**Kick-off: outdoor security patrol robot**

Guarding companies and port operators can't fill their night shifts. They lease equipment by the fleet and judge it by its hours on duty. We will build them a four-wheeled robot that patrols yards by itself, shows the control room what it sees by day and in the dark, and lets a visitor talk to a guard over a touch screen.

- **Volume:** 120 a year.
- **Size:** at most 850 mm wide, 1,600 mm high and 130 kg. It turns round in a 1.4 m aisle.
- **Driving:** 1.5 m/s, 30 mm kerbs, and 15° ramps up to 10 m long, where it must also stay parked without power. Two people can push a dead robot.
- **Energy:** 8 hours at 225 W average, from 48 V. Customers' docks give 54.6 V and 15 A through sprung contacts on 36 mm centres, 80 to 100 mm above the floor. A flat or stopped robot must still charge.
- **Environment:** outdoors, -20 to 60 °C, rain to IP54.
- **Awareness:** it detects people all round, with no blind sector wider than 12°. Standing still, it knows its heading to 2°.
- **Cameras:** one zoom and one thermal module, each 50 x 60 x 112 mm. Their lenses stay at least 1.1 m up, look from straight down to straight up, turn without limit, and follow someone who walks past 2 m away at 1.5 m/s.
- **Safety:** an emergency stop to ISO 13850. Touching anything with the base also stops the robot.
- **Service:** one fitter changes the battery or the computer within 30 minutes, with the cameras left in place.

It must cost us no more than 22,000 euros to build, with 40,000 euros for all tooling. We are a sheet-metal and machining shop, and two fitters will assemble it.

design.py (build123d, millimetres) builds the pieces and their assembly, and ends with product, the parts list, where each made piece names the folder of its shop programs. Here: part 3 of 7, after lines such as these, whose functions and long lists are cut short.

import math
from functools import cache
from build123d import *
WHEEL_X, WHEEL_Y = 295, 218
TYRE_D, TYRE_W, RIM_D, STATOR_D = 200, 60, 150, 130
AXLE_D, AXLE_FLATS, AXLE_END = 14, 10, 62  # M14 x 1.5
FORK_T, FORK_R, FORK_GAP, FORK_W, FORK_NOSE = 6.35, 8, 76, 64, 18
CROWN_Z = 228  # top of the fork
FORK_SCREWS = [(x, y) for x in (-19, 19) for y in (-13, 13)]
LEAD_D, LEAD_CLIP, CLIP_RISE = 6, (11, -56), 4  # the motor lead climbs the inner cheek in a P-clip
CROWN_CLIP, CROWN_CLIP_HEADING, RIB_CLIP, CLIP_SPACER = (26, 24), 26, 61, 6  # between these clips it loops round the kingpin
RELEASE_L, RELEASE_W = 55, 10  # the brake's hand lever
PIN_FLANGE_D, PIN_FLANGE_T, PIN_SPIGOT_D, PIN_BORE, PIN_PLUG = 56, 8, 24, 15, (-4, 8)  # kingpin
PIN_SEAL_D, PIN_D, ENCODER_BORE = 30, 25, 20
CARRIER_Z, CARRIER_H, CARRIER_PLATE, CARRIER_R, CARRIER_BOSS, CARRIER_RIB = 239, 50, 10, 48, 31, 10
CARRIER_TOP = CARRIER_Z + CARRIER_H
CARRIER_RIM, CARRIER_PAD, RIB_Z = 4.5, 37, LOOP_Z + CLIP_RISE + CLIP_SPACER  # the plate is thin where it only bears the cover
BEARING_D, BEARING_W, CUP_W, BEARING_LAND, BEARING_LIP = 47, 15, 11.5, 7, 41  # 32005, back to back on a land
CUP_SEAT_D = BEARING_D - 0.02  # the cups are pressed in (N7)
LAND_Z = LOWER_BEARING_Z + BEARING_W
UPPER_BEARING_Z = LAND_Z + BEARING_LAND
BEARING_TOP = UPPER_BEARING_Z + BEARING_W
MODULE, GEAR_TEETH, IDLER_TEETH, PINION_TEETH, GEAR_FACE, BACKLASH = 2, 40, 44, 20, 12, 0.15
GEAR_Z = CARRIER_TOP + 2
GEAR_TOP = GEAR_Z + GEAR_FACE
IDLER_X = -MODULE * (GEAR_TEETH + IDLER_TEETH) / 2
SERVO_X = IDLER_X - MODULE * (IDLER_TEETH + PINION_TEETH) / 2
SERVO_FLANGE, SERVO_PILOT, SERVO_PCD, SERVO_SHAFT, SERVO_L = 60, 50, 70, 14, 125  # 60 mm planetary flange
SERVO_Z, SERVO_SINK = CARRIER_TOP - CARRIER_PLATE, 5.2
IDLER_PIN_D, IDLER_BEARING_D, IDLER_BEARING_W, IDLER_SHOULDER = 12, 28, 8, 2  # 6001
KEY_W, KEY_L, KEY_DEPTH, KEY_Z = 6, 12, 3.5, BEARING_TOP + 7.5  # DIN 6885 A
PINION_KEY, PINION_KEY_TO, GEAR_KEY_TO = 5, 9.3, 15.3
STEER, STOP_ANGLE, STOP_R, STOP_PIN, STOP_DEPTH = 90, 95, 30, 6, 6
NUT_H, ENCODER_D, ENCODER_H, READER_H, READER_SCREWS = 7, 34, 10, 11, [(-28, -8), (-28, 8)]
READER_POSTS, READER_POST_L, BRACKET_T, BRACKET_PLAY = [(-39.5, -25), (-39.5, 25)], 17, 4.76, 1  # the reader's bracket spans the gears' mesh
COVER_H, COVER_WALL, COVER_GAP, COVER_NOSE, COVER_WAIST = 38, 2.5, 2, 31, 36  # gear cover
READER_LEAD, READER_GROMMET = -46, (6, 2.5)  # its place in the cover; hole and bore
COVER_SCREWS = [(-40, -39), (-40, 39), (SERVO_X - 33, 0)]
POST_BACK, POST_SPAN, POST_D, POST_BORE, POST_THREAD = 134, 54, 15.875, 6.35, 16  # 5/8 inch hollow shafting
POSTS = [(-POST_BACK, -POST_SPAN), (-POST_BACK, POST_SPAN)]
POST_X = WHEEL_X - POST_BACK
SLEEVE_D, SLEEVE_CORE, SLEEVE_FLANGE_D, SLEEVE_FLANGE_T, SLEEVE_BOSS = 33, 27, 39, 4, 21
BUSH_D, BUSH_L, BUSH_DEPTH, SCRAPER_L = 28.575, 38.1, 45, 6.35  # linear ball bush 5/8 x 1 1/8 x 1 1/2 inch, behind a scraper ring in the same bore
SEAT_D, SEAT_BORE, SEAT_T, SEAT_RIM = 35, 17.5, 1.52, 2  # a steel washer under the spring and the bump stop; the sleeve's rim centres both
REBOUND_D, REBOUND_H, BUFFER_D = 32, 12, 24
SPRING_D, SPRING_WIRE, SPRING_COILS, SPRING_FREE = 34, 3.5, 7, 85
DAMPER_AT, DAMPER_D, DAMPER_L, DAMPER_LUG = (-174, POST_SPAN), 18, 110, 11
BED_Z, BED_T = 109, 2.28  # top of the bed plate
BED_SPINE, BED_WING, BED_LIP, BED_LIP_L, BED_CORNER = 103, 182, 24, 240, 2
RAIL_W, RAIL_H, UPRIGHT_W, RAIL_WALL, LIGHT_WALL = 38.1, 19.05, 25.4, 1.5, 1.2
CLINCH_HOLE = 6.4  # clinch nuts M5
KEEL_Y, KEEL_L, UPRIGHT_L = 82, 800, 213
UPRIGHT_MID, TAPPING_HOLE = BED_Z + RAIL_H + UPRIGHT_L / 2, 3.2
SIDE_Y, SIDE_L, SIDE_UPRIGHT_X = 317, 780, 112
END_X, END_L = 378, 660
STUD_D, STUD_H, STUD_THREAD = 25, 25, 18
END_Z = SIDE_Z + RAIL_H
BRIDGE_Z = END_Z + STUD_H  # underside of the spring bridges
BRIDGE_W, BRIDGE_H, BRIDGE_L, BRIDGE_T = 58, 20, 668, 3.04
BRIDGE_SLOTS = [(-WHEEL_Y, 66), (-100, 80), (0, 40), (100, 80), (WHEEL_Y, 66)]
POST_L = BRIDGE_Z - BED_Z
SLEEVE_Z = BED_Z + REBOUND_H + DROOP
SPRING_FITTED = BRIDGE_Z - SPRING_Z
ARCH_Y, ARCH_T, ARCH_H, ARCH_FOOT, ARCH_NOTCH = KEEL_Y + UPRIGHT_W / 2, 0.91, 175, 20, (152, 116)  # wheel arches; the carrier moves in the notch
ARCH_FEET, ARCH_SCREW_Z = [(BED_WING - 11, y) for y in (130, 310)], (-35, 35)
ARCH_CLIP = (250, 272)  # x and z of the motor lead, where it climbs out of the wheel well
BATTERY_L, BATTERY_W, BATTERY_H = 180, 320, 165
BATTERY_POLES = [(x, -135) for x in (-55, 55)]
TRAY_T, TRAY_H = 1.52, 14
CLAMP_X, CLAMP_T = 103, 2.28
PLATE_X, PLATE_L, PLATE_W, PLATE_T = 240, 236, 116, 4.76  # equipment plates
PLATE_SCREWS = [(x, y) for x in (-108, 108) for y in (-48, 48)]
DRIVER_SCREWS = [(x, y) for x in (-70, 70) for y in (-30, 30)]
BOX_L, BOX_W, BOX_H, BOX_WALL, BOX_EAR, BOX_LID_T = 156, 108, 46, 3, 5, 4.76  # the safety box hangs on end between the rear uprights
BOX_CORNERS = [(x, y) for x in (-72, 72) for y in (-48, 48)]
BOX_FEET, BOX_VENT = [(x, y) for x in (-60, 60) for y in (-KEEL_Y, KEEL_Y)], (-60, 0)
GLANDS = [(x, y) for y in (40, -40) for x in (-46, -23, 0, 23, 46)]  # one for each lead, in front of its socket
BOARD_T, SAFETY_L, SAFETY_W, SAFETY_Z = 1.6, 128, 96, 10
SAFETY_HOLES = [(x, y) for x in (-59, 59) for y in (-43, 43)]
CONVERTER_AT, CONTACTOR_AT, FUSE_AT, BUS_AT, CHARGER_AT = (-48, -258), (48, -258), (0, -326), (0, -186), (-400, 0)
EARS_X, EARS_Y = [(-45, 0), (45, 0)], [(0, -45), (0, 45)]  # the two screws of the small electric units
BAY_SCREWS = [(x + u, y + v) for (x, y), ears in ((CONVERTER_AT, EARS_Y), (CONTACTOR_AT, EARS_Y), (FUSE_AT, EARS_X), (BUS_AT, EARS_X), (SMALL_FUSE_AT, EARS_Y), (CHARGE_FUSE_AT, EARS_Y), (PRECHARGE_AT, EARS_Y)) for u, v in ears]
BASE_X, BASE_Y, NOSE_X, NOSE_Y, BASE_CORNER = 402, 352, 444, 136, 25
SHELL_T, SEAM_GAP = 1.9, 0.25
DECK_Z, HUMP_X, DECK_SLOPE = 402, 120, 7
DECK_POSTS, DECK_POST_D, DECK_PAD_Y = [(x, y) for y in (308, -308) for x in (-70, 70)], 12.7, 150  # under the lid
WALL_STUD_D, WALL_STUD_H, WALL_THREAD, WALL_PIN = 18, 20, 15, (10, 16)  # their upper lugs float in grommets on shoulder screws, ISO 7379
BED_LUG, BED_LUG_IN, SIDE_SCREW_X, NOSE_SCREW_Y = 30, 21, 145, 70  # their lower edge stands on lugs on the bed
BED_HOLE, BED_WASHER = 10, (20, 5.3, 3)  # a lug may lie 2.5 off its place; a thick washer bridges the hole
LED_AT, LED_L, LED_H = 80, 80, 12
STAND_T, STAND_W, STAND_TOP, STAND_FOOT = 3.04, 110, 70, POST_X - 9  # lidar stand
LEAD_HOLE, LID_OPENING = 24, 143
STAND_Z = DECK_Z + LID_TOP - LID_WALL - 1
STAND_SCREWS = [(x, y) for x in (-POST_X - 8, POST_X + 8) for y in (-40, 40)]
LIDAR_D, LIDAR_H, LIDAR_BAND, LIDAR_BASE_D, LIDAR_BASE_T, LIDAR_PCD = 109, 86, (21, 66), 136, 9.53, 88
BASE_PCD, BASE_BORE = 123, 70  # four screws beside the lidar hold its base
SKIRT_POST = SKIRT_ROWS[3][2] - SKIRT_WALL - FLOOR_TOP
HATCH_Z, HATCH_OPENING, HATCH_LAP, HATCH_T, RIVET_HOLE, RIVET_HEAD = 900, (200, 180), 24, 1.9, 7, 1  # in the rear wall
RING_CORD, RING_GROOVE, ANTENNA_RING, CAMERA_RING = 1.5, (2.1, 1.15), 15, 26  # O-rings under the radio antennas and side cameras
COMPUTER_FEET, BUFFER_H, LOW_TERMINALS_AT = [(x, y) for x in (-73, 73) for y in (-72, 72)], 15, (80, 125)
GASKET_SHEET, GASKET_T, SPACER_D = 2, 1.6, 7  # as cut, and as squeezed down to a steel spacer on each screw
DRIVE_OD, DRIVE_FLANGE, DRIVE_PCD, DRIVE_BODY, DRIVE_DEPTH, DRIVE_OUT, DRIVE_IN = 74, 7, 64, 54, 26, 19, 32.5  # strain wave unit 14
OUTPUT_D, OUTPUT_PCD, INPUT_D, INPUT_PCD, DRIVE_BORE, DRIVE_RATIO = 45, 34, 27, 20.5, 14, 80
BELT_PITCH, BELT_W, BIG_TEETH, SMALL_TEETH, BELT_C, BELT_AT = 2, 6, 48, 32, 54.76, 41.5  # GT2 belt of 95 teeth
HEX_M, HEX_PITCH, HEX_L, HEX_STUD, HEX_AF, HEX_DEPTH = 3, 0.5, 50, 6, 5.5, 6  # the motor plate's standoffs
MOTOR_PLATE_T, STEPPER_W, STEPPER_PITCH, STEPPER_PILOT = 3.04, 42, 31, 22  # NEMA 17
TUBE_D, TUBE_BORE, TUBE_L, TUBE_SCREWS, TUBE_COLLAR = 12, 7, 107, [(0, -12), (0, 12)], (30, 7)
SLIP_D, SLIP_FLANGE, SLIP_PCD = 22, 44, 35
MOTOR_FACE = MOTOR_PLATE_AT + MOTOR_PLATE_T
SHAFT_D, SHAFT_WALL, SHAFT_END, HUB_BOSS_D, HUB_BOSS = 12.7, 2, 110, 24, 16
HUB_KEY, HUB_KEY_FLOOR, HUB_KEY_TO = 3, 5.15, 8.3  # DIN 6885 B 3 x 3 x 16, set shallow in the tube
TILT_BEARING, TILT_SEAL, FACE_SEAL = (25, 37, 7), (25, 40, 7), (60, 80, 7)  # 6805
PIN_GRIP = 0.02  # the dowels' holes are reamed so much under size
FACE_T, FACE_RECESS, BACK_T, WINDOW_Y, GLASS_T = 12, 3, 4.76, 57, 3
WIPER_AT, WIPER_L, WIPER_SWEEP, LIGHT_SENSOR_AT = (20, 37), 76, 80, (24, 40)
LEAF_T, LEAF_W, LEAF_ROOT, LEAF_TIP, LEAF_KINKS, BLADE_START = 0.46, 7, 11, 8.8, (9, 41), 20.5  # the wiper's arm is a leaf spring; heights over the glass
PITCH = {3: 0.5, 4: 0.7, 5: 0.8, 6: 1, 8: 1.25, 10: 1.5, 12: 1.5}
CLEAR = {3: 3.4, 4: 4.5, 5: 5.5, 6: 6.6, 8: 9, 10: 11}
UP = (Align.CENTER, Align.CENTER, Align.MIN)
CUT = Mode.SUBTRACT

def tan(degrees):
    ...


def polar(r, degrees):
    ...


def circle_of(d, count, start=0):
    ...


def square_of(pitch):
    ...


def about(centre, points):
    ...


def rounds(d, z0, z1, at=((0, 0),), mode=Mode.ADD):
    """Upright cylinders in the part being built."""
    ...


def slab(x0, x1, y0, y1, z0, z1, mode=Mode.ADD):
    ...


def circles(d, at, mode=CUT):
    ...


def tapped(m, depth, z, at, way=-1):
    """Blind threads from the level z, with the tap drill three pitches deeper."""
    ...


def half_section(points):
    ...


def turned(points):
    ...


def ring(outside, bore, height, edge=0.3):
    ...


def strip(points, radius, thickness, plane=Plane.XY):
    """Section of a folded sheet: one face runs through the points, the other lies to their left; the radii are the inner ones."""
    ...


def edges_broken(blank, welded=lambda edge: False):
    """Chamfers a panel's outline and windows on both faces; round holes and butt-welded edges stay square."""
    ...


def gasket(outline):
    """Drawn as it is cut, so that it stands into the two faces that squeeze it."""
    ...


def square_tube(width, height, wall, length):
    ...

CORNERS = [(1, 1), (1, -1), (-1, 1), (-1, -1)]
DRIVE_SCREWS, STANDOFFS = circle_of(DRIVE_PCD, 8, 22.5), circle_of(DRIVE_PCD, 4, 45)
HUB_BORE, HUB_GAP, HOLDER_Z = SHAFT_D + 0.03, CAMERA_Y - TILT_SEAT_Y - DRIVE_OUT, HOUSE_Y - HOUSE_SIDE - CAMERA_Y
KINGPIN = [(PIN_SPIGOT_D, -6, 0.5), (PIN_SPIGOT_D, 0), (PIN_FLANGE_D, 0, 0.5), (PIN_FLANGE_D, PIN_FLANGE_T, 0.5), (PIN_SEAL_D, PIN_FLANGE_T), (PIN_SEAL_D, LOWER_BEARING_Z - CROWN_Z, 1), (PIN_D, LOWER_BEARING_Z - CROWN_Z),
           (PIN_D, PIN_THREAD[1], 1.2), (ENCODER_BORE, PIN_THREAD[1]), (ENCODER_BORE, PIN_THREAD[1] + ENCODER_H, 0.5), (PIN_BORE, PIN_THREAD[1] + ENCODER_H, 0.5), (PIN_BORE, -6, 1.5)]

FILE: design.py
def make_kingpin():
    with BuildPart() as pin:
        revolve(half_section(KINGPIN), Axis.Z)
        rounds(6, 0, PIN_FLANGE_T, FORK_SCREWS, CUT)
        with BuildSketch(Plane.YZ.offset(PIN_D / 2 - KEY_DEPTH)):
            with Locations((0, KEY_Z - CROWN_Z)):
                SlotOverall(KEY_L, KEY_W, rotation=90)
        extrude(amount=KEY_DEPTH, mode=CUT)
    return pin.part


def carrier_plate():
    with BuildSketch() as plate:
        Circle(CARRIER_R)
        circles(2 * SLEEVE_BOSS, POSTS, Mode.ADD)
        circles(2 * DAMPER_LUG, [DAMPER_AT, (DAMPER_AT[0], -26)], Mode.ADD)
        circles(13, COVER_SCREWS[-1:], Mode.ADD)
        make_hull()
    return plate.sketch


def carrier_bosses():
    with BuildSketch() as bosses:
        Circle(CARRIER_BOSS)
        circles(2 * SLEEVE_BOSS, POSTS, Mode.ADD)
    return bosses.sketch


def carrier_ribs():
    with BuildSketch() as ribs:
        add(carrier_bosses())
        for post in POSTS:
            SlotCenterPoint((post[0] / 2, post[1] / 2), post, CARRIER_RIB)
        offset(amount=8.5)
        offset(amount=-8.5)
    return ribs.sketch


def carrier_pad():
    """Where the plate has its whole thickness: under the stop groove, between the ribs, and round the servo."""
    with BuildSketch() as pad:
        add(carrier_ribs())
        Circle(CARRIER_PAD)
        Polygon((0, 0), *POSTS[::-1])
        with Locations((-POST_BACK, 0)):
            Rectangle(POST_BACK, 2 * (POST_SPAN + SLEEVE_BOSS), align=(Align.MAX, Align.CENTER))
        offset(amount=9)
        offset(amount=-9)
    return pad.sketch


def stop_groove():
    with BuildSketch() as groove:
        SlotArc(Edge.make_circle(STOP_R, start_angle=-STOP_ANGLE, end_angle=STOP_ANGLE), STOP_PIN + 1)
    return groove.sketch


SERVO_SCREWS = about((SERVO_X, 0), circle_of(SERVO_PCD, 4, 45))
RIB_HEADINGS = [math.degrees(math.atan2(y, x)) for x, y in POSTS]
IDLER_RELIEF = (70, 30, CARRIER_H - 5)  # a ring pocket under the idler, which also holds grease


def make_carrier():
    """A plate for the gears on two ribs that join the kingpin's boss to the two sleeves."""
    under, ribs = CARRIER_H - CARRIER_PLATE, RIB_Z - CARRIER_Z
    with BuildPart() as carrier:
        extrude(Pos(Z=under) * carrier_plate(), CARRIER_PLATE)
        with BuildSketch(Plane.XY.offset(under)):
            Circle(2 * POST_BACK)
            add(carrier_pad(), mode=CUT)
        extrude(amount=CARRIER_PLATE - CARRIER_RIM, mode=CUT)
        extrude(Pos(Z=ribs) * carrier_ribs(), under - ribs)
        extrude(carrier_bosses(), ribs)
        tapped(4, 8, ribs, [polar(RIB_CLIP, heading) for heading in RIB_HEADINGS], 1)
        add(Pos(IDLER_X, 0) * bush(*IDLER_RELIEF, CARRIER_H), mode=CUT)
        rounds(CUP_SEAT_D, 0, LAND_Z - CARRIER_Z, mode=CUT)
        rounds(CUP_SEAT_D, UPPER_BEARING_Z - CARRIER_Z, CARRIER_H, mode=CUT)
        rounds(BEARING_LIP, 0, CARRIER_H, mode=CUT)
        rounds(SLEEVE_D, 0, CARRIER_H, POSTS, CUT)
        for d, at in ((SERVO_PILOT, [(SERVO_X, 0)]), (IDLER_PIN_D, [(IDLER_X, 0)]), (CLEAR[5], SERVO_SCREWS), (6, [DAMPER_AT]), (4, COVER_SCREWS), (3, READER_POSTS)):
            rounds(d, under, CARRIER_H, at, CUT)
        rounds(9.5, CARRIER_H - SERVO_SINK, CARRIER_H, SERVO_SCREWS, CUT)
        extrude(Pos(Z=CARRIER_H) * stop_groove(), -STOP_DEPTH, mode=CUT)
        for d, z, way, at in ((CUP_SEAT_D, 0, 1, [(0, 0)]), (CUP_SEAT_D, CARRIER_H, -1, [(0, 0)]), (SLEEVE_D, CARRIER_H, -1, POSTS), (SERVO_PILOT, under, 1, [(SERVO_X, 0)]), (IDLER_PIN_D, CARRIER_H, -1, [(IDLER_X, 0)])):
            with Locations(*[Location((x, y, z), (90 - 90 * way, 0, 0)) for x, y in at]):
                Cone(d / 2 + 0.5, d / 2, 0.5, align=UP, mode=CUT)  # lead-ins
    return carrier.part


def gear_teeth(teeth):
    """A 20 degree involute wheel with a tooth on +x."""
    pitch, root, tip = [MODULE * (teeth / 2 + k) for k in (0, -1.25, 1)]
    base = pitch * math.cos(math.radians(20))

    def half(r):
        roll = math.acos(min(base / r, 1))
        return math.degrees((math.pi * MODULE - 2 * BACKLASH) / (4 * pitch) + tan(20) - math.radians(20) - math.tan(roll) + roll)

    foot = max(base, root + 0.4 * MODULE)
    middle, step = (foot + tip) / 2, 360 / teeth
    with BuildSketch() as wheel:
        with BuildLine():
            for a in (k * step for k in range(teeth)):
                for side in (-1, 1):
                    Spline(*[polar(r, a + side * half(r)) for r in (foot, (foot + middle) / 2, middle, (middle + tip) / 2, tip)])
                ThreePointArc(polar(tip, a - half(tip)), polar(tip, a), polar(tip, a + half(tip)))
                ThreePointArc(polar(foot, a + half(foot)), polar(root, a + step / 2), polar(foot, a + step - half(foot)))
        make_face()
    return wheel.sketch


def gear_rim(teeth):
    return [(MODULE * (teeth + 2), 0), (MODULE * (teeth + 2), GEAR_FACE)]


GEAR_HUB_D, GEAR_HUB, GEAR_HOLE, GEAR_HOLES = 38, GEAR_Z - BEARING_TOP, 14, circle_of(53, 8)
IDLER_HOLE, IDLER_HOLES = 18, circle_of(55, 8)
STEERING_GEAR = [(GEAR_HUB_D, -GEAR_HUB, 0.3), (GEAR_HUB_D, 0), *gear_rim(GEAR_TEETH), (PIN_D, GEAR_FACE, 0.5), (PIN_D, -GEAR_HUB, 0.5)]
IDLER_SEAT_D = IDLER_BEARING_D - 0.015  # N7
IDLER_GEAR = [*gear_rim(IDLER_TEETH), (24, GEAR_FACE, 0.3), (24, GEAR_FACE - IDLER_SHOULDER), (IDLER_SEAT_D, GEAR_FACE - IDLER_SHOULDER), (IDLER_SEAT_D, 0, 0.5)]
PINION = [*gear_rim(PINION_TEETH), (SERVO_SHAFT, GEAR_FACE, 0.5), (SERVO_SHAFT, 0, 0.5)]


def toothed(blank, teeth):
    """Adds the hobbed blank to the part being built."""
    extrude(gear_teeth(teeth), GEAR_FACE, dir=(0, 0, 1))
    rounds(MODULE * (teeth - 4), 0, GEAR_FACE, mode=CUT)
    revolve(half_section([(min(d, MODULE * (teeth - 3)), *rest) for d, *rest in blank]), Axis.Z)


def make_steering_gear():
    with BuildPart() as gear:
        toothed(STEERING_GEAR, GEAR_TEETH)
        slab(0, GEAR_KEY_TO, -KEY_W / 2, KEY_W / 2, -GEAR_HUB, GEAR_FACE, CUT)
        rounds(STOP_PIN - PIN_GRIP, 0, GEAR_FACE, [(STOP_R, 0)], CUT)
        rounds(GEAR_HOLE, 0, GEAR_FACE, GEAR_HOLES[1:], CUT)
    return gear.part


def make_idler_gear():
    with BuildPart() as gear:
        toothed(IDLER_GEAR, IDLER_TEETH)
        rounds(IDLER_HOLE, 0, GEAR_FACE, IDLER_HOLES, CUT)
    return gear.part


def make_pinion():
    with BuildPart() as pinion:
        toothed(PINION, PINION_TEETH)
        slab(0, PINION_KEY_TO, -PINION_KEY / 2, PINION_KEY / 2, 0, GEAR_FACE, CUT)
    return pinion.part


IDLER_SEAT = GEAR_TOP - IDLER_SHOULDER - IDLER_BEARING_W - CARRIER_TOP
IDLER_GROOVE = IDLER_SEAT + IDLER_BEARING_W  # DIN 471 12 x 1
IDLER_PIN = [(10, -23, 1), (10, -7), (IDLER_PIN_D - 0.02, -7, 0.5), (IDLER_PIN_D - 0.02, 0), (16.5, 0, 0.3), (16.5, IDLER_SEAT, 0.3), (IDLER_PIN_D, IDLER_SEAT), (IDLER_PIN_D, IDLER_GROOVE), (11.5, IDLER_GROOVE),
             (11.5, IDLER_GROOVE + 1.1), (IDLER_PIN_D, IDLER_GROOVE + 1.1), (IDLER_PIN_D, IDLER_GROOVE + 3, 0.6), (0, IDLER_GROOVE + 3), (0, -23)]
SLEEVE_L, SLEEVE_TOP, SLEEVE_RIM, BUSH_SEAT = CARRIER_TOP - SLEEVE_Z, SLEEVE_FLANGE_T - SEAT_T, SLEEVE_FLANGE_T + SEAT_RIM, BUSH_D + 0.02
SLEEVE = [(SLEEVE_D - 0.5, -SLEEVE_L, 0.4), (SLEEVE_D - 0.5, -CARRIER_H - 1), (SLEEVE_D - 0.04, -CARRIER_H), (SLEEVE_D - 0.04, 0), (SLEEVE_FLANGE_D, 0, 0.3), (SLEEVE_FLANGE_D, SLEEVE_RIM, 0.3),
          (SEAT_D + 0.4, SLEEVE_RIM, 0.5), (SEAT_D + 0.4, SLEEVE_TOP), (BUSH_SEAT, SLEEVE_TOP, 0.4), (BUSH_SEAT, SLEEVE_TOP - BUSH_DEPTH), (SLEEVE_CORE, SLEEVE_TOP - BUSH_DEPTH),
          (SLEEVE_CORE, BUSH_DEPTH - SLEEVE_L), (BUSH_SEAT, BUSH_DEPTH - SLEEVE_L), (BUSH_SEAT, -SLEEVE_L, 0.4)]
POST = [(POST_D, 0, 1), (POST_D, POST_L, 1), (POST_BORE, POST_L), (POST_BORE, 0)]
STUD = [(STUD_D, 0, 0.5), (STUD_D, STUD_H, 0.5), (0, STUD_H), (0, 0)]
WALL_STUD = [(WALL_STUD_D, 0, 0.5), (WALL_STUD_D, WALL_STUD_H, 0.5), (0, WALL_STUD_H), (0, 0)]
DECK_POST_L, DECK_THREAD = DECK_Z - SHELL_T - END_Z, 13
DECK_POST = [(DECK_POST_D, 0, 0.5), (DECK_POST_D, DECK_POST_L, 0.5), (0, DECK_POST_L), (0, 0)]


def make_idler_pin():
    return turned(IDLER_PIN)


def make_guide_sleeve():
    return turned(SLEEVE)


def make_spring_seat():
    with BuildPart() as seat:
        with BuildSketch():
            Circle(SEAT_D / 2)
            Circle(SEAT_BORE / 2, mode=CUT)
        extrude(amount=SEAT_T)
    return seat.part


def make_guide_post():
    with BuildPart() as post:
        revolve(half_section(POST), Axis.Z)
        tapped(8, POST_THREAD, 0, [(0, 0)], 1)
        tapped(8, POST_THREAD, POST_L, [(0, 0)])
    return post.part


def make_suspension_spring():
    with BuildPart() as spring:
        rounds(SPRING_D, 0, SPRING_FITTED)
        rounds(SPRING_D - 2 * SPRING_WIRE, 0, SPRING_FITTED, mode=CUT)
    return spring.part


def make_reader_bracket():
    """With the cover off, it slides in its slots until the reader lies on a 1 mm feeler against the ring, and is screwed down there."""
    (x, y), (reader_x, reader_y) = READER_POSTS[1], READER_SCREWS[1]
    with BuildPart() as bracket:
        with BuildSketch():
            with Locations((x, 0)):
                RectangleRounded(15, 2 * y + 13, 3)
            with Locations((reader_x - 2, 0)):
                RectangleRounded(14, 2 * reader_y + 10, 3)
            with Locations(*READER_POSTS):
                SlotCenterToCenter(2 * BRACKET_PLAY, CLEAR[3], mode=CUT)
            circles(3, READER_SCREWS)
        extrude(amount=BRACKET_T)
    return bracket.part


def make_gear_cover():
    """It is bedded on sealant, and holds the gears' grease in."""
    with BuildSketch() as plan:
        for teeth, x in ((GEAR_TEETH, 0), (IDLER_TEETH, IDLER_X)):
            circles(MODULE * (teeth + 2) + 2 * (COVER_GAP + COVER_WALL), [(x, 0)], Mode.ADD)
        circles(2 * COVER_NOSE, [(SERVO_X, 0)], Mode.ADD)
        Rectangle(-IDLER_X, 2 * COVER_WAIST, align=(Align.MAX, Align.CENTER))
        offset(amount=6)
        offset(amount=-6)
    with BuildPart() as cover:
        with BuildSketch():
            add(plan.sketch)
            circles(10, COVER_SCREWS, Mode.ADD)
            offset(amount=2)
            offset(amount=-2)
        extrude(amount=COVER_H)
        extrude(offset(plan.sketch, -COVER_WALL, mode=Mode.PRIVATE), COVER_H - COVER_WALL, mode=CUT)
        rounds(9, 0, COVER_H, COVER_SCREWS)
        rounds(CLEAR[4], 0, COVER_H, COVER_SCREWS, CUT)
        rounds(READER_GROMMET[0], COVER_H - COVER_WALL, COVER_H, [(READER_LEAD, 0)], CUT)
    return cover.part


# ================================================================ frame
def channel_section(half, lip, t, plane):
    """A floor between two lips, bent on a radius of one thickness; the floor's top is z = 0."""
    with BuildSketch(plane.shift_origin((0, 0, lip - t))) as section:
        RectangleRounded(2 * half, 2 * lip, 2 * t)
        RectangleRounded(2 * (half - t), 2 * (lip - t), t, mode=CUT)
        split(bisect_by=Plane.XZ)
    return section.sketch


def pan(length, width, end_flange, side_flange, lip, t):
    """A cross of sheet with its four arms folded up; the floor's top is z = 0."""
    for plane, half, across in ((Plane.XZ, length / 2, end_flange), (Plane.YZ, width / 2, side_flange)):
        extrude(channel_section(half, lip, t, plane), across / 2, both=True)


POST_PLACES = [(sx * POST_X, sy * WHEEL_Y + y) for sx, sy in CORNERS for y in (-sx * POST_SPAN, sx * POST_SPAN)]
DAMPER_PLACES = [(sx * (WHEEL_X + DAMPER_AT[0]), sy * WHEEL_Y + sx * DAMPER_AT[1]) for sx, sy in CORNERS]
BED_LUGS = [Location((x, BASE_Y - BED_LUG_IN, BED_Z)) for x in (SIDE_SCREW_X, -SIDE_SCREW_X)] + [Location((NOSE_X - BED_LUG_IN, y, BED_Z), (0, 0, -90)) for y in (NOSE_SCREW_Y, -NOSE_SCREW_Y)]
BED_LUGS += [Rot(Z=180) * lug for lug in BED_LUGS]
ARCH_SCREWS = [(sx * x, sy * y) for sx, sy in CORNERS for x, y in ARCH_FEET]
EQUIPMENT_SCREWS = about((PLATE_X, 0), PLATE_SCREWS) + about((-PLATE_X, 0), PLATE_SCREWS)
CHARGER_SCREWS, BASE_SCREWS = about(CHARGER_AT, EARS_Y), circle_of(BASE_PCD, 4, 45)

def bed_plate_blank():
    """A cross between the four wheel wells; a lip stiffens each wing."""
    half = BASE_Y - SHELL_T
    with BuildPart() as bed:
        with BuildSketch():
            RectangleRounded(2 * (NOSE_X - SHELL_T) - 1, 2 * BED_SPINE, BED_CORNER)
            RectangleRounded(2 * BED_WING, 2 * (half - 2.5 * BED_T), BED_CORNER)  # the lips' bends stand clear of its edge
        extrude(amount=-BED_T)
        extrude(channel_section(half, BED_LIP, BED_T, Plane.YZ), BED_LIP_L / 2, both=True)
        with BuildSketch():
            with Locations((-PLATE_X, 0), (PLATE_X, 0)):  # the drivers' plates are cooled from below
                RectangleRounded(PLATE_L - 36, PLATE_W - 12, 12)
            RectangleRounded(BATTERY_L - 10, 2 * KEEL_Y - RAIL_W - 4, 12)  # a drain under the battery
            circles(CLEAR[8], POST_PLACES, Mode.ADD)
            circles(CLEAR[6], DAMPER_PLACES, Mode.ADD)
            circles(14, [CHARGER_AT], Mode.ADD)
            circles(CLEAR[6], [(-CLAMP_X, 0), (CLAMP_X, 0)], Mode.ADD)
            circles(BED_HOLE, [tuple(lug.position)[:2] for lug in BED_LUGS], Mode.ADD)
            circles(CLINCH_HOLE, EQUIPMENT_SCREWS + BAY_SCREWS + ARCH_SCREWS + CHARGER_SCREWS, Mode.ADD)
        extrude(amount=-BED_T, mode=CUT)
    return bed.part


def make_bed_plate():
    return edges_broken(bed_plate_blank())


def wheel_arch(side):
    """Walls a wheel off from the guide posts and the electrics; its origin is the corner, on the bed."""
    across, along, keel = BASE_Y - SHELL_T - 0.6 - ARCH_Y, NOSE_X - SHELL_T - 1 - BED_WING, (RAIL_W - UPRIGHT_W) / 2 + 1.5
    with BuildPart() as arch:
        extrude(strip([(0, across), (0, 0), (along, 0)], ARCH_T, ARCH_T, Plane.XY.offset(RAIL_H + 0.5)), ARCH_H - RAIL_H - 0.5, dir=(0, 0, 1))
        extrude(strip([(-ARCH_FOOT, 0), (ARCH_T, 0), (ARCH_T, 2 * RAIL_H)], ARCH_T, ARCH_T, Plane.XZ.offset(-keel)), across - keel, dir=(0, 1, 0))
        with BuildSketch(Plane.YZ):
            with Locations((WHEEL_Y - ARCH_Y, ARCH_NOTCH[1])):
                RectangleRounded(ARCH_NOTCH[0], ARCH_H, 8, align=(Align.CENTER, Align.MIN))
        extrude(amount=ARCH_T, mode=CUT)
        rounds(REBOUND_D + 2, 0, ARCH_T, about((-BED_WING, -ARCH_Y), POST_PLACES[:2]), CUT)
        rounds(CLEAR[5], 0, ARCH_T, about((-BED_WING, -ARCH_Y), ARCH_FEET), CUT)
        with Locations(*[Location((END_X - BED_WING, 0, UPRIGHT_MID - BED_Z + z), (90, 0, 0)) for z in ARCH_SCREW_Z], Location((ARCH_CLIP[0] + LEAD_CLIP[0] - BED_WING, 0, ARCH_CLIP[1] - BED_Z), (90, 0, 0))):
            Cylinder(CLEAR[4] / 2, 4, mode=CUT)
        if side < 0:
            mirror(about=Plane.XZ, mode=Mode.REPLACE)
    return arch.part


def make_left_arch():
    return wheel_arch(1)


def make_right_arch():
    return wheel_arch(-1)


def make_keel_rail():
    return square_tube(RAIL_W, RAIL_H, LIGHT_WALL, KEEL_L)


def make_side_rail():
    return square_tube(RAIL_W, RAIL_H, RAIL_WALL, SIDE_L)


def make_end_rail():
    return square_tube(RAIL_W, RAIL_H, RAIL_WALL, END_L)


def make_upright():
    with BuildPart() as upright:
        add(square_tube(UPRIGHT_W, UPRIGHT_W, LIGHT_WALL, UPRIGHT_L))
        with Locations(Location((0, 0, 20), (0, 90, 0))):
            rounds(4, 0, UPRIGHT_W, mode=CUT)  # vents it for welding
    return upright.part


def make_end_upright():
    """Built about its middle. The holes for the safety box's and the arch's screws also vent it for welding."""
    with BuildPart() as upright:
        add(Pos(Z=-UPRIGHT_L / 2) * square_tube(UPRIGHT_W, UPRIGHT_W, LIGHT_WALL, UPRIGHT_L))
        with Locations(*[Location((0, 0, z), (0, 90, 0)) for z, _ in BOX_FEET[::2]], *[Location((0, 0, z), (-90, 0, 0)) for z in ARCH_SCREW_Z]):
            rounds(TAPPING_HOLE, 0, UPRIGHT_W, mode=CUT)
    return upright.part


def make_frame_stud():
    with BuildPart() as stud:
        revolve(half_section(STUD), Axis.Z)
        rounds(10 - PITCH[10], 0, STUD_H, mode=CUT)
        rounds(10, STUD_H - STUD_THREAD, STUD_H, mode=CUT)
    return stud.part


def make_wall_stud():
    with BuildPart() as stud:
        revolve(half_section(WALL_STUD), Axis.Z)
        rounds(6.8, 0, WALL_STUD_H, mode=CUT)
        rounds(8, WALL_STUD_H - WALL_THREAD, WALL_STUD_H, mode=CUT)
    return stud.part


def make_deck_post():
    with BuildPart() as post:
        revolve(half_section(DECK_POST), Axis.Z)
        tapped(6, DECK_THREAD, DECK_POST_L, [(0, 0)])
    return post.part


def make_spring_bridge():
    """Its flanges point up, so that the gear covers stay clear when the bump stops are squeezed."""
    half = BRIDGE_W / 2
    with BuildPart() as bridge:
        extrude(strip([(-half, BRIDGE_H), (-half, 0), (half, 0), (half, BRIDGE_H)], BRIDGE_T, BRIDGE_T, Plane.XZ), BRIDGE_L / 2, both=True)
        rounds(CLEAR[8], 0, BRIDGE_T, [(0, y) for _, y in POST_PLACES[:4]], CUT)
        rounds(CLEAR[10], 0, BRIDGE_T, [(0, -SIDE_Y), (0, SIDE_Y)], CUT)
        with BuildSketch():
            for y, length in BRIDGE_SLOTS:
                with Locations((0, y)):
                    SlotOverall(length, 26, rotation=90)
        extrude(amount=BRIDGE_T, mode=CUT)
        rounds(CLINCH_HOLE, 0, BRIDGE_T, [(x - POST_X, y) for x, y in STAND_SCREWS[2:]], CUT)
    return bridge.part


def battery_tray_blank():
    with BuildPart() as tray:
        pan(BATTERY_L + 2 * TRAY_T + 2, BATTERY_W + 2 * TRAY_T + 2, BATTERY_W - 30, BATTERY_L - 30, TRAY_H, TRAY_T)
        with BuildSketch():
            RectangleRounded(BATTERY_L - 24, 2 * KEEL_Y - RAIL_W, 12)
            with Locations((0, -124), (0, 124)):
                RectangleRounded(BATTERY_L - 24, 42, 12)
        extrude(amount=-TRAY_T, mode=CUT)
    return tray.part


def make_battery_tray():
    return edges_broken(battery_tray_blank())


def make_battery_clamp():
    with BuildPart() as clamp:
        extrude(strip([(-22, 16), (-22, 0), (22, 0), (22, 16)], CLAMP_T, CLAMP_T, Plane.YZ), CLAMP_X + 11, both=True)
        rounds(CLEAR[6], 0, CLAMP_T, [(-CLAMP_X, 0), (CLAMP_X, 0)], CUT)
    return clamp.part


def make_equipment_plate():
    with BuildPart() as plate:
        with BuildSketch():
            RectangleRounded(PLATE_L, PLATE_W, 6)
            circles(CLEAR[5], PLATE_SCREWS)
            circles(4, DRIVER_SCREWS)
        extrude(amount=PLATE_T)
    return plate.part


def make_lidar_stand():
    low, end = BRIDGE_Z + BRIDGE_T + STAND_T - STAND_Z, POST_X + 20
    with BuildPart() as stand:
        extrude(strip([(end, low), (STAND_FOOT, low), (STAND_TOP, 0), (-STAND_TOP, 0), (-STAND_FOOT, low), (-end, low)], STAND_T, STAND_T, Plane.XZ), STAND_W / 2, both=True)
        rounds(CLEAR[5], low - STAND_T, low, STAND_SCREWS, CUT)
        rounds(9, -STAND_T, 0, circle_of(LIDAR_PCD, 3), CUT)
        rounds(CLINCH_HOLE, -STAND_T, 0, BASE_SCREWS, CUT)
        for side in (-1, 1):
            with BuildSketch(Plane((side * (STAND_TOP + STAND_FOOT) / 2, 0, low / 2), (0, 1, 0), (-side * low, 0, STAND_FOOT - STAND_TOP))):
                RectangleRounded(STAND_W - 56, 66, 8)
            extrude(amount=2 * STAND_T, both=True, mode=CUT)
        rounds(LEAD_HOLE, -STAND_T, 0, mode=CUT)
    return stand.part


def make_lidar_base():
    with BuildPart() as base:
        with BuildSketch():
            Circle(LIDAR_BASE_D / 2)
            Circle(BASE_BORE / 2, mode=CUT)
            circles(CLEAR[4], circle_of(LIDAR_PCD, 3))
            circles(CLEAR[5], BASE_SCREWS)
        extrude(amount=LIDAR_BASE_T)
    return base.part


def box_plan(inset=0):
    with BuildSketch() as plan:
        RectangleRounded(BOX_L - 2 * inset, BOX_W - 2 * inset, 6)
        if inset:
            with Locations(*[(x * 1.08, y * 1.12) for x, y in BOX_CORNERS]):
                RectangleRounded(22, 22, 5, mode=CUT)
    return plan.sketch


def make_safety_box():
    with BuildPart() as box:
        extrude(box_plan(), BOX_H)
        with BuildSketch():
            with Locations(*[(x, 0) for x, _ in BOX_FEET[::2]]):
                SlotCenterToCenter(2 * KEEL_Y, 18, rotation=90)
            circles(CLEAR[4], BOX_FEET)
        extrude(amount=BOX_EAR)
        extrude(Pos(Z=BOX_WALL) * box_plan(BOX_WALL), BOX_H, mode=CUT)
        rounds(8, BOX_WALL, SAFETY_Z, SAFETY_HOLES)
        rounds(2.3, 1.5, SAFETY_Z, SAFETY_HOLES, CUT)
        rounds(2.8, BOX_H - 14, BOX_H, BOX_CORNERS, CUT)
    return box.part


def make_box_gasket():
    with BuildSketch() as outline:
        add(box_plan())
        add(box_plan(BOX_WALL), mode=CUT)
        circles(SPACER_D, BOX_CORNERS)
    return gasket(outline.sketch)


def make_box_lid():
    with BuildPart() as lid:
        with BuildSketch():
            add(box_plan())
            circles(CLEAR[4], BOX_CORNERS)
            circles(12, GLANDS)
            circles(CLEAR[4], [BOX_VENT])
        extrude(amount=BOX_LID_T)
    return lid.part


def make_safety_board():
    with BuildPart() as board:
        with BuildSketch():
            RectangleRounded(SAFETY_L, SAFETY_W, 2)
            circles(3.2, SAFETY_HOLES)
        extrude(amount=BOARD_T)
    return board.part


# ================================================================ standard parts
SOCKET = {3: 2.5, 4: 3, 5: 4, 6: 5, 8: 6, 10: 8}


def hex_prism(flats, z0, z1, mode=Mode.ADD):
    with BuildSketch(Plane.XY.offset(z0), mode=Mode.PRIVATE) as outline:
        RegularPolygon(flats / 2, 6, major_radius=False)
    extrude(outline.sketch, z1 - z0, mode=mode)


@cache
def cap_screw(m, length):
    """ISO 4762."""
    with BuildPart() as screw:
        rounds(m, -length, 0)
        rounds({3: 5.5, 4: 7, 5: 8.5, 6: 10, 8: 13, 10: 16}[m], 0, m)
        hex_prism(SOCKET[m], m / 2, m, CUT)
    return screw.part


@cache
def button_screw(m, length):
    """ISO 7380."""
    across, high = {3: 5.7, 4: 7.6, 5: 9.5, 6: 10.5, 8: 14, 10: 17.5}[m], 0.55 * m
    with BuildPart() as screw:
        rounds(across, 0, high)
        fillet(screw.edges().group_by(Axis.Z)[-1], 0.8 * high)
        rounds(m, -length, 0)
        hex_prism(0.62 * m, high / 3, high, CUT)
    return screw.part


@cache
def tapping_screw(d, length):
    with BuildPart() as screw:
        rounds(1.89 * d, 0, 0.8 * d)
        fillet(screw.edges().group_by(Axis.Z)[-1], 0.4 * d)
        rounds(d, -length, 0)
    return screw.part


def make_shoulder_screw():
    """ISO 7379."""
    d, length = WALL_PIN
    with BuildPart() as screw:
        revolve(half_section([(8, -length - 13, 1), (8, -length), (d, -length, 0.3), (d, 0), (16, 0), (16, 7, 0.6), (0, 7), (0, -length - 13)]), Axis.Z)
        hex_prism(5, 3, 7, CUT)
    return screw.part


def set_screw(m, length):
    """ISO 4026."""
    with BuildPart() as screw:
        rounds(m, -length, 0)
        hex_prism(m / 2, -m / 2, 0, CUT)
    return screw.part


def nut(m, flats, high):
    with BuildPart() as body:
        hex_prism(flats, 0, high)
        rounds(m, 0, high, mode=CUT)
    return body.part


def bush(outside, bore, z0, z1):
    with BuildPart() as body:
        rounds(outside, z0, z1)
        rounds(bore, z0, z1, mode=CUT)
    return body.part


def bearing(bore, outside, width, split):
    """The inner and the outer ring."""
    return ring(split, bore, width, 0.4), ring(outside, split + 0.2, width, 0.4)


def taper_bearing():
    """The cone with its rollers, and the cup, whose back lies on z = 0."""
    return (turned([(37.2, 0), (43.8, CUP_W), (38, CUP_W + 1.5), (38, BEARING_W, 0.4), (PIN_D, BEARING_W, 0.4), (PIN_D, 0, 0.4)]),
            turned([(BEARING_D, 0, 0.4), (BEARING_D, CUP_W, 0.4), (44, CUP_W), (37.4, 0)]))


def flanged_bush(outside, bore, length, flange, flange_t):
    """The flange stands on z = 0."""
    return turned([(outside, flange_t - length, 0.3), (outside, 0), (flange, 0), (flange, flange_t), (bore, flange_t, 0.3), (bore, flange_t - length)])


def o_ring(bore):
    with BuildPart() as seal:
        Torus((bore + RING_CORD) / 2, RING_CORD / 2)
    return seal.part


def ring_groove(bore):
    return bush(bore + RING_CORD + RING_GROOVE[0], bore + RING_CORD - RING_GROOVE[0], 0, RING_GROOVE[1])


def make_face_seal():
    """It sits on the drive hub's flange; its lip is drawn at its free height, into the housing's flank that it presses on."""
    bore, outside, height, back = *FACE_SEAL, -0.3
    lip = back - height
    return turned([(bore, back), (outside, back, 0.5), (outside, -HUB_GAP), (outside - 3, lip), (outside - 5, lip), (outside - 9, -HUB_GAP), (bore, -HUB_GAP)])


def hex_standoff(length):
    up, down = (Align.CENTER, Align.CENTER, Align.MIN), (Align.CENTER, Align.CENTER, Align.MAX)
    with BuildPart() as standoff:
        Cylinder(0.59 * HEX_AF, length, align=up)
        chamfer(standoff.edges().filter_by(GeomType.CIRCLE), 0.08 * HEX_AF)  # turned ends, which cut the hexagon's corners
        with BuildSketch():
            RegularPolygon(HEX_AF / 2, 6, major_radius=False, rotation=30)
        extrude(amount=length, mode=Mode.INTERSECT)
        with Locations((0, 0, length)):
            Cylinder(HEX_M / 2, HEX_DEPTH, align=down, mode=Mode.SUBTRACT)  # female thread, at its major diameter
        Cylinder(HEX_M / 2 - 0.65 * HEX_PITCH, 1.5 * HEX_PITCH, align=down)  # undercut
        with Locations((0, 0, -1.5 * HEX_PITCH)):
            Cylinder(HEX_M / 2, HEX_STUD - 1.5 * HEX_PITCH, align=down)  # stud
        chamfer(standoff.edges().group_by(Axis.Z)[0], 0.6 * HEX_PITCH)
    return standoff.part


def make_dome_nut():
    """DIN 1587 M4."""
    with BuildPart() as body:
        rounds(6.5, 0, 8)
        fillet(body.edges().group_by(Axis.Z)[-1], 3)
        hex_prism(7, 0, 3.2)
        rounds(4, 0, 5.5, mode=CUT)
    return body.part


def shaft_seal(shaft, outside, width):
    """The air side lies on z = 0."""
    wall = (outside - shaft) / 4
    return turned([(outside, 0, 0.5), (outside, width, 0.5), (outside - wall, width), (outside - wall, 0.3 * width), (shaft + 4, 0.3 * width), (shaft + 4, 0.95 * width), (shaft, 0.75 * width), (shaft, 0.65 * width), (shaft + 2, 0)])


def make_scraper():
    """Its back lies on z = 0, against the ball bush; it is drawn at its bore's size, without its oversize"""
    return turned([(BUSH_SEAT, 0, 0.4), (BUSH_SEAT, SCRAPER_L), (POST_D + 6, SCRAPER_L), (POST_D + 5, 4), (POST_D + 1.5, SCRAPER_L - 0.5), (POST_D, SCRAPER_L - 0.5), (POST_D, 5), (POST_D + 2, 3), (POST_D + 2, 0)])


def circlip(groove, lug, band, thickness, gap):
    """DIN 471."""
    with BuildPart() as clip:
        with BuildSketch():
            for wide, reach in ((band, 2 * groove), (lug, 3 * gap)):
                with BuildSketch():
                    Circle(groove / 2 + wide)
                    Circle(groove / 2, mode=CUT)
                    if wide == lug:
                        Rectangle(reach, groove, align=(Align.CENTER, Align.MAX), mode=Mode.INTERSECT)
            Rectangle(gap, groove, align=(Align.CENTER, Align.MAX), mode=CUT)
        extrude(amount=thickness)
    return clip.part


def make_kingpin_nut():
    """KM 5."""
    with BuildPart() as body:
        revolve(half_section([(32, 0), (38, 2), (38, NUT_H), (PIN_D, NUT_H), (PIN_D, 0)]), Axis.Z)
        with PolarLocations(19, 4):
            Box(4, 5, NUT_H, align=UP, mode=CUT)
    return body.part


def make_key():
    with BuildPart() as key:
        with BuildSketch():
            SlotOverall(KEY_L, KEY_W)
        extrude(amount=KEY_W)
    return key.part


def make_hub_key():
    with BuildPart() as key:
        Box(HUB_KEY, HUB_KEY, HUB_BOSS, align=UP)
    return key.part


def clinch(m, hole, body):
    return turned([(hole, -0.9), (hole, 0), (body, 0), (body, 2), (m, 2), (m, -0.9)])


def make_rivet_nut():
    return turned([(RIVET_HOLE, -14.5, 0.4), (RIVET_HOLE, 0), (10, 0), (10, RIVET_HEAD), (5.6, RIVET_HEAD), (5.6, -9), (5, -9), (5, -14.5)])


def make_lead_clip():
    """A P-clip for a 6 mm lead that runs along y; z = 0 is the face that it is screwed to."""
    with BuildPart() as clip:
        with BuildSketch(Plane.XZ):
            circles(2 * CLIP_RISE, [(0, CLIP_RISE)], Mode.ADD)
            Rectangle(LEAD_CLIP[0] + 5, 1, align=Align.MIN)
            circles(LEAD_D, [(0, CLIP_RISE)])
        extrude(amount=5, both=True)
        rounds(CLEAR[4], 0, 1, [(LEAD_CLIP[0], 0)], CUT)
    return clip.part


def make_gland():
    with BuildPart() as gland:
        revolve(half_section([(12, -8), (12, 7), (16.6, 7), (16.6, 17), (12, 22), (6.5, 22), (6.5, -8)]), Axis.Z)
        hex_prism(15, 0, 3.5)
        rounds(6.5, 0, 3.5, mode=CUT)
    return gland.part


def grommet(hole, bore, panel, lip=2):
    return turned([(hole + 2 * lip, lip, lip / 2), (hole + 2 * lip, 0), (hole, 0), (hole, -panel), (hole + 2 * lip, -panel), (hole + 2 * lip, -panel - lip, lip / 2), (bore, -panel - lip, lip / 4), (bore, lip, lip / 4)])


def make_lid_knob():
    with BuildPart() as knob:
        with BuildSketch(Plane.XY.offset(3)) as star:
            Circle(17)
            circles(10, circle_of(38, 6))
            fillet(star.vertices(), 2)
        extrude(amount=9)
        chamfer(knob.faces().sort_by(Axis.Z)[-1].edges(), 1)
        rounds(18, 0, 3)
        rounds(6, -14, 0)
    return knob.part


def make_post_spacer():
    with BuildPart() as spacer:
        hex_prism(10, 0, SKIRT_POST)
        for z in (0, SKIRT_POST - 14):
            rounds(6, z, z + 14, mode=CUT)
    return spacer.part


def make_computer_buffer():
    with BuildPart() as buffer:
        rounds(15, 0, BUFFER_H)
        rounds(4, -10, 0)
        rounds(4, BUFFER_H - 6, BUFFER_H, mode=CUT)
    return buffer.part


# ================================================================ bought drives
def make_hub_axle():
    with BuildPart() as axle:
        rounds(AXLE_D, -AXLE_END, AXLE_END)
        slab(-AXLE_FLATS / 2, AXLE_FLATS / 2, -AXLE_D, AXLE_D, -AXLE_END, AXLE_END, Mode.INTERSECT)
        rounds(22, -FORK_GAP / 2, FORK_GAP / 2)
        rounds(STATOR_D, -15, 15)
        slab(0, RELEASE_L, -RELEASE_W / 2, RELEASE_W / 2, FORK_GAP / 2 - 3, FORK_GAP / 2 - 0.5)  # the brake's hand lever, on the outer side under the wall's edge
    return axle.part


def make_hub_rotor():
    half = [(22.3, 22), (22.3, 34), (44, 34), (50, 31), (RIM_D - 24, 27), (RIM_D - 20, 28.5), (RIM_D, 28.5)]
    room = [(STATOR_D + 1.5, -22), (STATOR_D + 1.5, 22)]
    with BuildPart() as rotor:
        revolve(half_section(half + [(d, -z) for d, z in half[::-1]] + room), Axis.Z)
        for z in (-28.5, 26.5):
            rounds(6, z, z + 2, circle_of(RIM_D - 11, 6), CUT)  # the side covers' sunk screws
    return rotor.part


def make_tyre():
    with BuildPart() as tyre:
        rounds(TYRE_D, -TYRE_W / 2, TYRE_W / 2)
        fillet(tyre.edges().filter_by(GeomType.CIRCLE), 18)
        rounds(RIM_D, -TYRE_W, TYRE_W, mode=CUT)
    return tyre.part


def make_steering_servo():
    """Planetary gearbox and motor under a 60 mm flange."""
    with BuildPart() as servo:
        for z0, z1 in ((-14, 0), (-SERVO_L, -52)):
            with BuildSketch(Plane.XY.offset(z0)):
                RectangleRounded(SERVO_FLANGE, SERVO_FLANGE, 5)
            extrude(amount=z1 - z0)
        rounds(SERVO_FLANGE - 2, -52, -14)
        rounds(SERVO_PILOT - 0.03, 0, 3)
        slab(-SERVO_FLANGE / 2 - 12, 0, -18, 18, -90, -62)  # sockets
        rounds(17.3, -10, 3, mode=CUT)
        rounds(5, -12, 0, circle_of(SERVO_PCD, 4, 45), CUT)
    return servo.part


def make_servo_shaft():
    shoulder, end = GEAR_Z - SERVO_Z, GEAR_TOP - SERVO_Z - 0.5
    with BuildPart() as shaft:
        rounds(17, -9.8, shoulder)
        rounds(SERVO_SHAFT - 0.01, shoulder, end)
        slab(4, 9, -PINION_KEY / 2, PINION_KEY / 2, shoulder, end - 0.5)
        rounds(6, end - 14, end, mode=CUT)
    return shaft.part


def make_damper_body():
    with BuildPart() as body:
        rounds(DAMPER_D, 0, DAMPER_L)
        rounds(6.2, 30, DAMPER_L, mode=CUT)
        rounds(6, 0, 12, mode=CUT)
    return body.part


def make_damper_rod():
    """z = 0 is its collar under the carrier."""
    with BuildPart() as rod:
        rounds(6, BED_Z + 50 - SERVO_Z, CARRIER_PLATE - 1)
        hex_prism(10, -5, 0)
    return rod.part


def make_encoder_reader():
    """It hangs from z = 0, 1 mm off the ring."""
    with BuildPart() as reader:
        slab(-34, -ENCODER_D / 2 - 1, -12, 12, -READER_H, 0)
        rounds(CLEAR[3], -READER_H, 0, READER_SCREWS, CUT)
    return reader.part


def make_reducer_housing():
    with BuildPart() as case:
        rounds(DRIVE_BODY, -DRIVE_DEPTH, DRIVE_OUT - 1)
        chamfer(case.edges().filter_by(GeomType.CIRCLE), 0.8)
        rounds(DRIVE_OD, 0, DRIVE_FLANGE)
        rounds(3.5, 0, DRIVE_FLANGE, DRIVE_SCREWS, CUT)
        rounds(OUTPUT_D + 0.9, 2, DRIVE_OUT, mode=CUT)
        rounds(18.9, -DRIVE_DEPTH, 2, mode=CUT)
    return case.part


def make_reducer_output():
    with BuildPart() as disc:
        revolve(half_section([(OUTPUT_D, 2.3), (OUTPUT_D, DRIVE_OUT, 0.3), (23, DRIVE_OUT), (23, DRIVE_OUT - 1), (18.9, DRIVE_OUT - 1), (18.9, 2.3)]), Axis.Z)
        rounds(3, DRIVE_OUT - 6, DRIVE_OUT, circle_of(OUTPUT_PCD, 8), CUT)
    return disc.part


def make_reducer_input():
    with BuildPart() as shaft:
        rounds(18, -DRIVE_IN, DRIVE_OUT + 1)
        rounds(INPUT_D, -DRIVE_IN, -DRIVE_DEPTH - 0.4)
        rounds(3, -DRIVE_IN, -DRIVE_IN + 6, circle_of(INPUT_PCD, 6), CUT)
        rounds(DRIVE_BORE, -DRIVE_IN, DRIVE_OUT + 1, mode=CUT)
    return shaft.part


def pitch_radius(teeth):
    return teeth * BELT_PITCH / (2 * math.pi)


def pulley_rim(teeth):
    """GT2 teeth between two flanges, in the belt's plane of a drive."""
    rim = pitch_radius(teeth) - 0.254
    rounds(2 * rim + 3.4, -BELT_AT - 4.5, -BELT_AT + 4.5)
    with BuildSketch(Plane.XY.offset(-BELT_AT - 3.5), mode=Mode.PRIVATE) as gaps:
        Circle(rim + 2)
        Circle(rim, mode=CUT)
        with PolarLocations(rim, teeth):
            Rectangle(1.5, 1.2)
    extrude(gaps.sketch, 7, mode=CUT)


def make_big_pulley():
    with BuildPart() as pulley:
        pulley_rim(BIG_TEETH)
        rounds(33, 3.5 - BELT_AT, 2 - DRIVE_IN)
        rounds(INPUT_D + 0.03, -DRIVE_IN, 0, mode=CUT)
        rounds(DRIVE_BORE, -MOTOR_FACE, 0, mode=CUT)
        rounds(CLEAR[3], -MOTOR_FACE, 0, circle_of(INPUT_PCD, 3), CUT)
    return pulley.part


def make_small_pulley():
    with BuildPart() as pulley:
        pulley_rim(SMALL_TEETH)
        rounds(16, -BELT_AT - 11.5, -BELT_AT)
        rounds(5, -MOTOR_FACE, 0, mode=CUT)
        with Locations(Location((0, 0, -BELT_AT - 8), (0, 90, 0))):
            rounds(4, 0, 8, mode=CUT)
    return pulley.part


def make_belt():
    """Drawn as its back, without the teeth."""
    big, small = pitch_radius(BIG_TEETH), pitch_radius(SMALL_TEETH)
    slant = 90 - math.degrees(math.asin((big - small) / BELT_C))
    with BuildPart() as belt:
        for grow, mode in ((0.376, Mode.ADD), (-0.254, CUT)):
            (x1, y1), (x2, y2) = polar(big + grow, slant), polar(small + grow, slant)
            with BuildSketch(Plane.XY.offset(-BELT_AT)):
                Circle(big + grow)
                circles(2 * (small + grow), [(BELT_C, 0)], Mode.ADD)
                Polygon((x1, -y1), (BELT_C + x2, -y2), (BELT_C + x2, y2), (x1, y1))
            extrude(amount=BELT_W / 2, both=True, mode=mode)
    return belt.part


def stepper(length):
    with BuildPart() as motor:
        with BuildSketch() as outline:
            Rectangle(STEPPER_W, STEPPER_W)
            chamfer(outline.vertices(), 4)
        extrude(amount=-length)
        rounds(STEPPER_PILOT, 0, 2)
        rounds(5.2, -7, 2, mode=CUT)
        rounds(3, -4.5, 0, square_of(STEPPER_PITCH), CUT)
    return motor.part


def make_stepper_shaft():
    with BuildPart() as shaft:
        rounds(5, -6.8, 20)
        slab(2, 3, -3, 3, 5, 20, CUT)
    return shaft.part


def make_slip_ring():
    with BuildPart() as stator:
        rounds(SLIP_FLANGE, 0, 2.5)
        rounds(SLIP_D, 0, 26)
        rounds(7.2, 18, 26, mode=CUT)
        rounds(CLEAR[3], 0, 2.5, circle_of(SLIP_PCD, 3), CUT)
    return stator.part


def make_slip_rotor():
    with BuildPart() as rotor:
        rounds(TUBE_BORE - 0.05, 18.2, 38)
    return rotor.part


def make_wiper_motor():
    """z = 0 is the back of the camera's face; its nose is M10 x 1."""
    with BuildPart() as motor:
        rounds(20, -46, 0)
        rounds(10, 0, FACE_T - FACE_RECESS)
        rounds(4.2, -6, FACE_T, mode=CUT)
    return motor.part


def make_wiper_shaft():
    """The arm lies on its shoulder, on an M4 stud with a flat."""
    glass = FACE_T - FACE_RECESS
    with BuildPart() as shaft:
        rounds(4.1, -5.8, glass + 1)
        rounds(8, glass + 1, glass + LEAF_ROOT)
        rounds(4, glass + LEAF_ROOT, glass + LEAF_ROOT + 4.5)
        slab(1.6, 3, -3, 3, glass + LEAF_ROOT, glass + LEAF_ROOT + 4.5, CUT)
    return shaft.part


def make_wiper_blade():
    """Its lip is drawn 0.2 into the glass that it presses on."""
    with BuildPart() as blade:
        with BuildSketch(Plane.XZ.offset(-BLADE_START)):
            Polygon((-0.3, -0.2), (0.3, -0.2), (1.05, 3), (1.05, 7), (-1.05, 7), (-1.05, 3))
        extrude(amount=BLADE_START + 2.5 - WIPER_L)
    return blade.part


# ================================================================ bought electrics and sensors
def case(size, screws, m, fins=0):
    """A unit with ears for its screws."""
    length, width, height = size
    with BuildPart() as unit:
        with BuildSketch():
            RectangleRounded(length, width, 3)
        extrude(amount=height)
        for k in range(fins):
            y = (k + 0.5 - fins / 2) * 8
            slab(-length / 2, length / 2, y - 2, y + 2, height - 7, height, CUT)
        with BuildSketch():
            RectangleRounded(max(2 * max(x for x, _ in screws) + 14, length - 8), max(2 * max(y for _, y in screws) + 14, width - 8), 3)
            circles(CLEAR[m], screws)
        extrude(amount=3)
    return unit.part


def make_battery():
    with BuildPart() as pack:
        with BuildSketch():
            RectangleRounded(BATTERY_L, BATTERY_W, 8)
        extrude(amount=BATTERY_H)
        chamfer(pack.edges().filter_by(Plane.XY), 3)
        rounds(16, BATTERY_H, BATTERY_H + 10, BATTERY_POLES)
    return pack.part


def make_contactor():
    with BuildPart() as contactor:
        add(case((50, 50, 8), EARS_Y, 5))
        rounds(50, 0, 52)
        rounds(13, 52, 62, [(0, -14), (0, 14)])
    return contactor.part


def make_charging_shoe():
    with BuildPart() as shoe:
        add(case((30, 72, 16), EARS_Y, 5))
        for y in (-30, 6):
            slab(-11, 11, y, y + 24, 16, 18)
        rounds(13, -10, 0)  # the lead's moulded bush
    return shoe.part


def make_stop_body():
    with BuildPart() as body:
        rounds(29.5, 0, 11)
        rounds(22, -13, 0)
        rounds(18.3, 5, 11, mode=CUT)
    return body.part


def make_stop_head():
    with BuildPart() as head:
        rounds(40, 20, 39)
        fillet(head.edges().group_by(Axis.Z)[-1], 9.5)
        rounds(18, 5, 20)
    return head.part


def make_stop_contacts():
    with BuildPart() as contacts:
        slab(-14.5, 14.5, -14.5, 14.5, -19, -13)
        slab(-10, 10, -19, 19, -47, -19)
    return contacts.part


def make_main_switch():
    with BuildPart() as switch:
        rounds(28, 0, 5)
        chamfer(switch.edges().group_by(Axis.Z)[-1], 1.5)
        rounds(22, -16, 0)
        rounds(18, -34, -16)
        slab(-1, 1, -5, 5, 2, 5, CUT)
    return switch.part


def make_lamp_module():
    """Its flange sticks to the wall's inside, and its window stands in the wall's opening."""
    with BuildPart() as module:
        slab(-LED_L / 2, LED_L / 2, -LED_H / 2, LED_H / 2, -SHELL_T, -0.8)
        slab(-LED_L / 2 - 6, LED_L / 2 + 6, -LED_H / 2 - 5, LED_H / 2 + 5, -8, -SHELL_T)
    return module.part


def make_beacon_strip():
    with BuildPart() as strip_light:
        slab(-85, 85, -5, 5, 0, 24)
    return strip_light.part
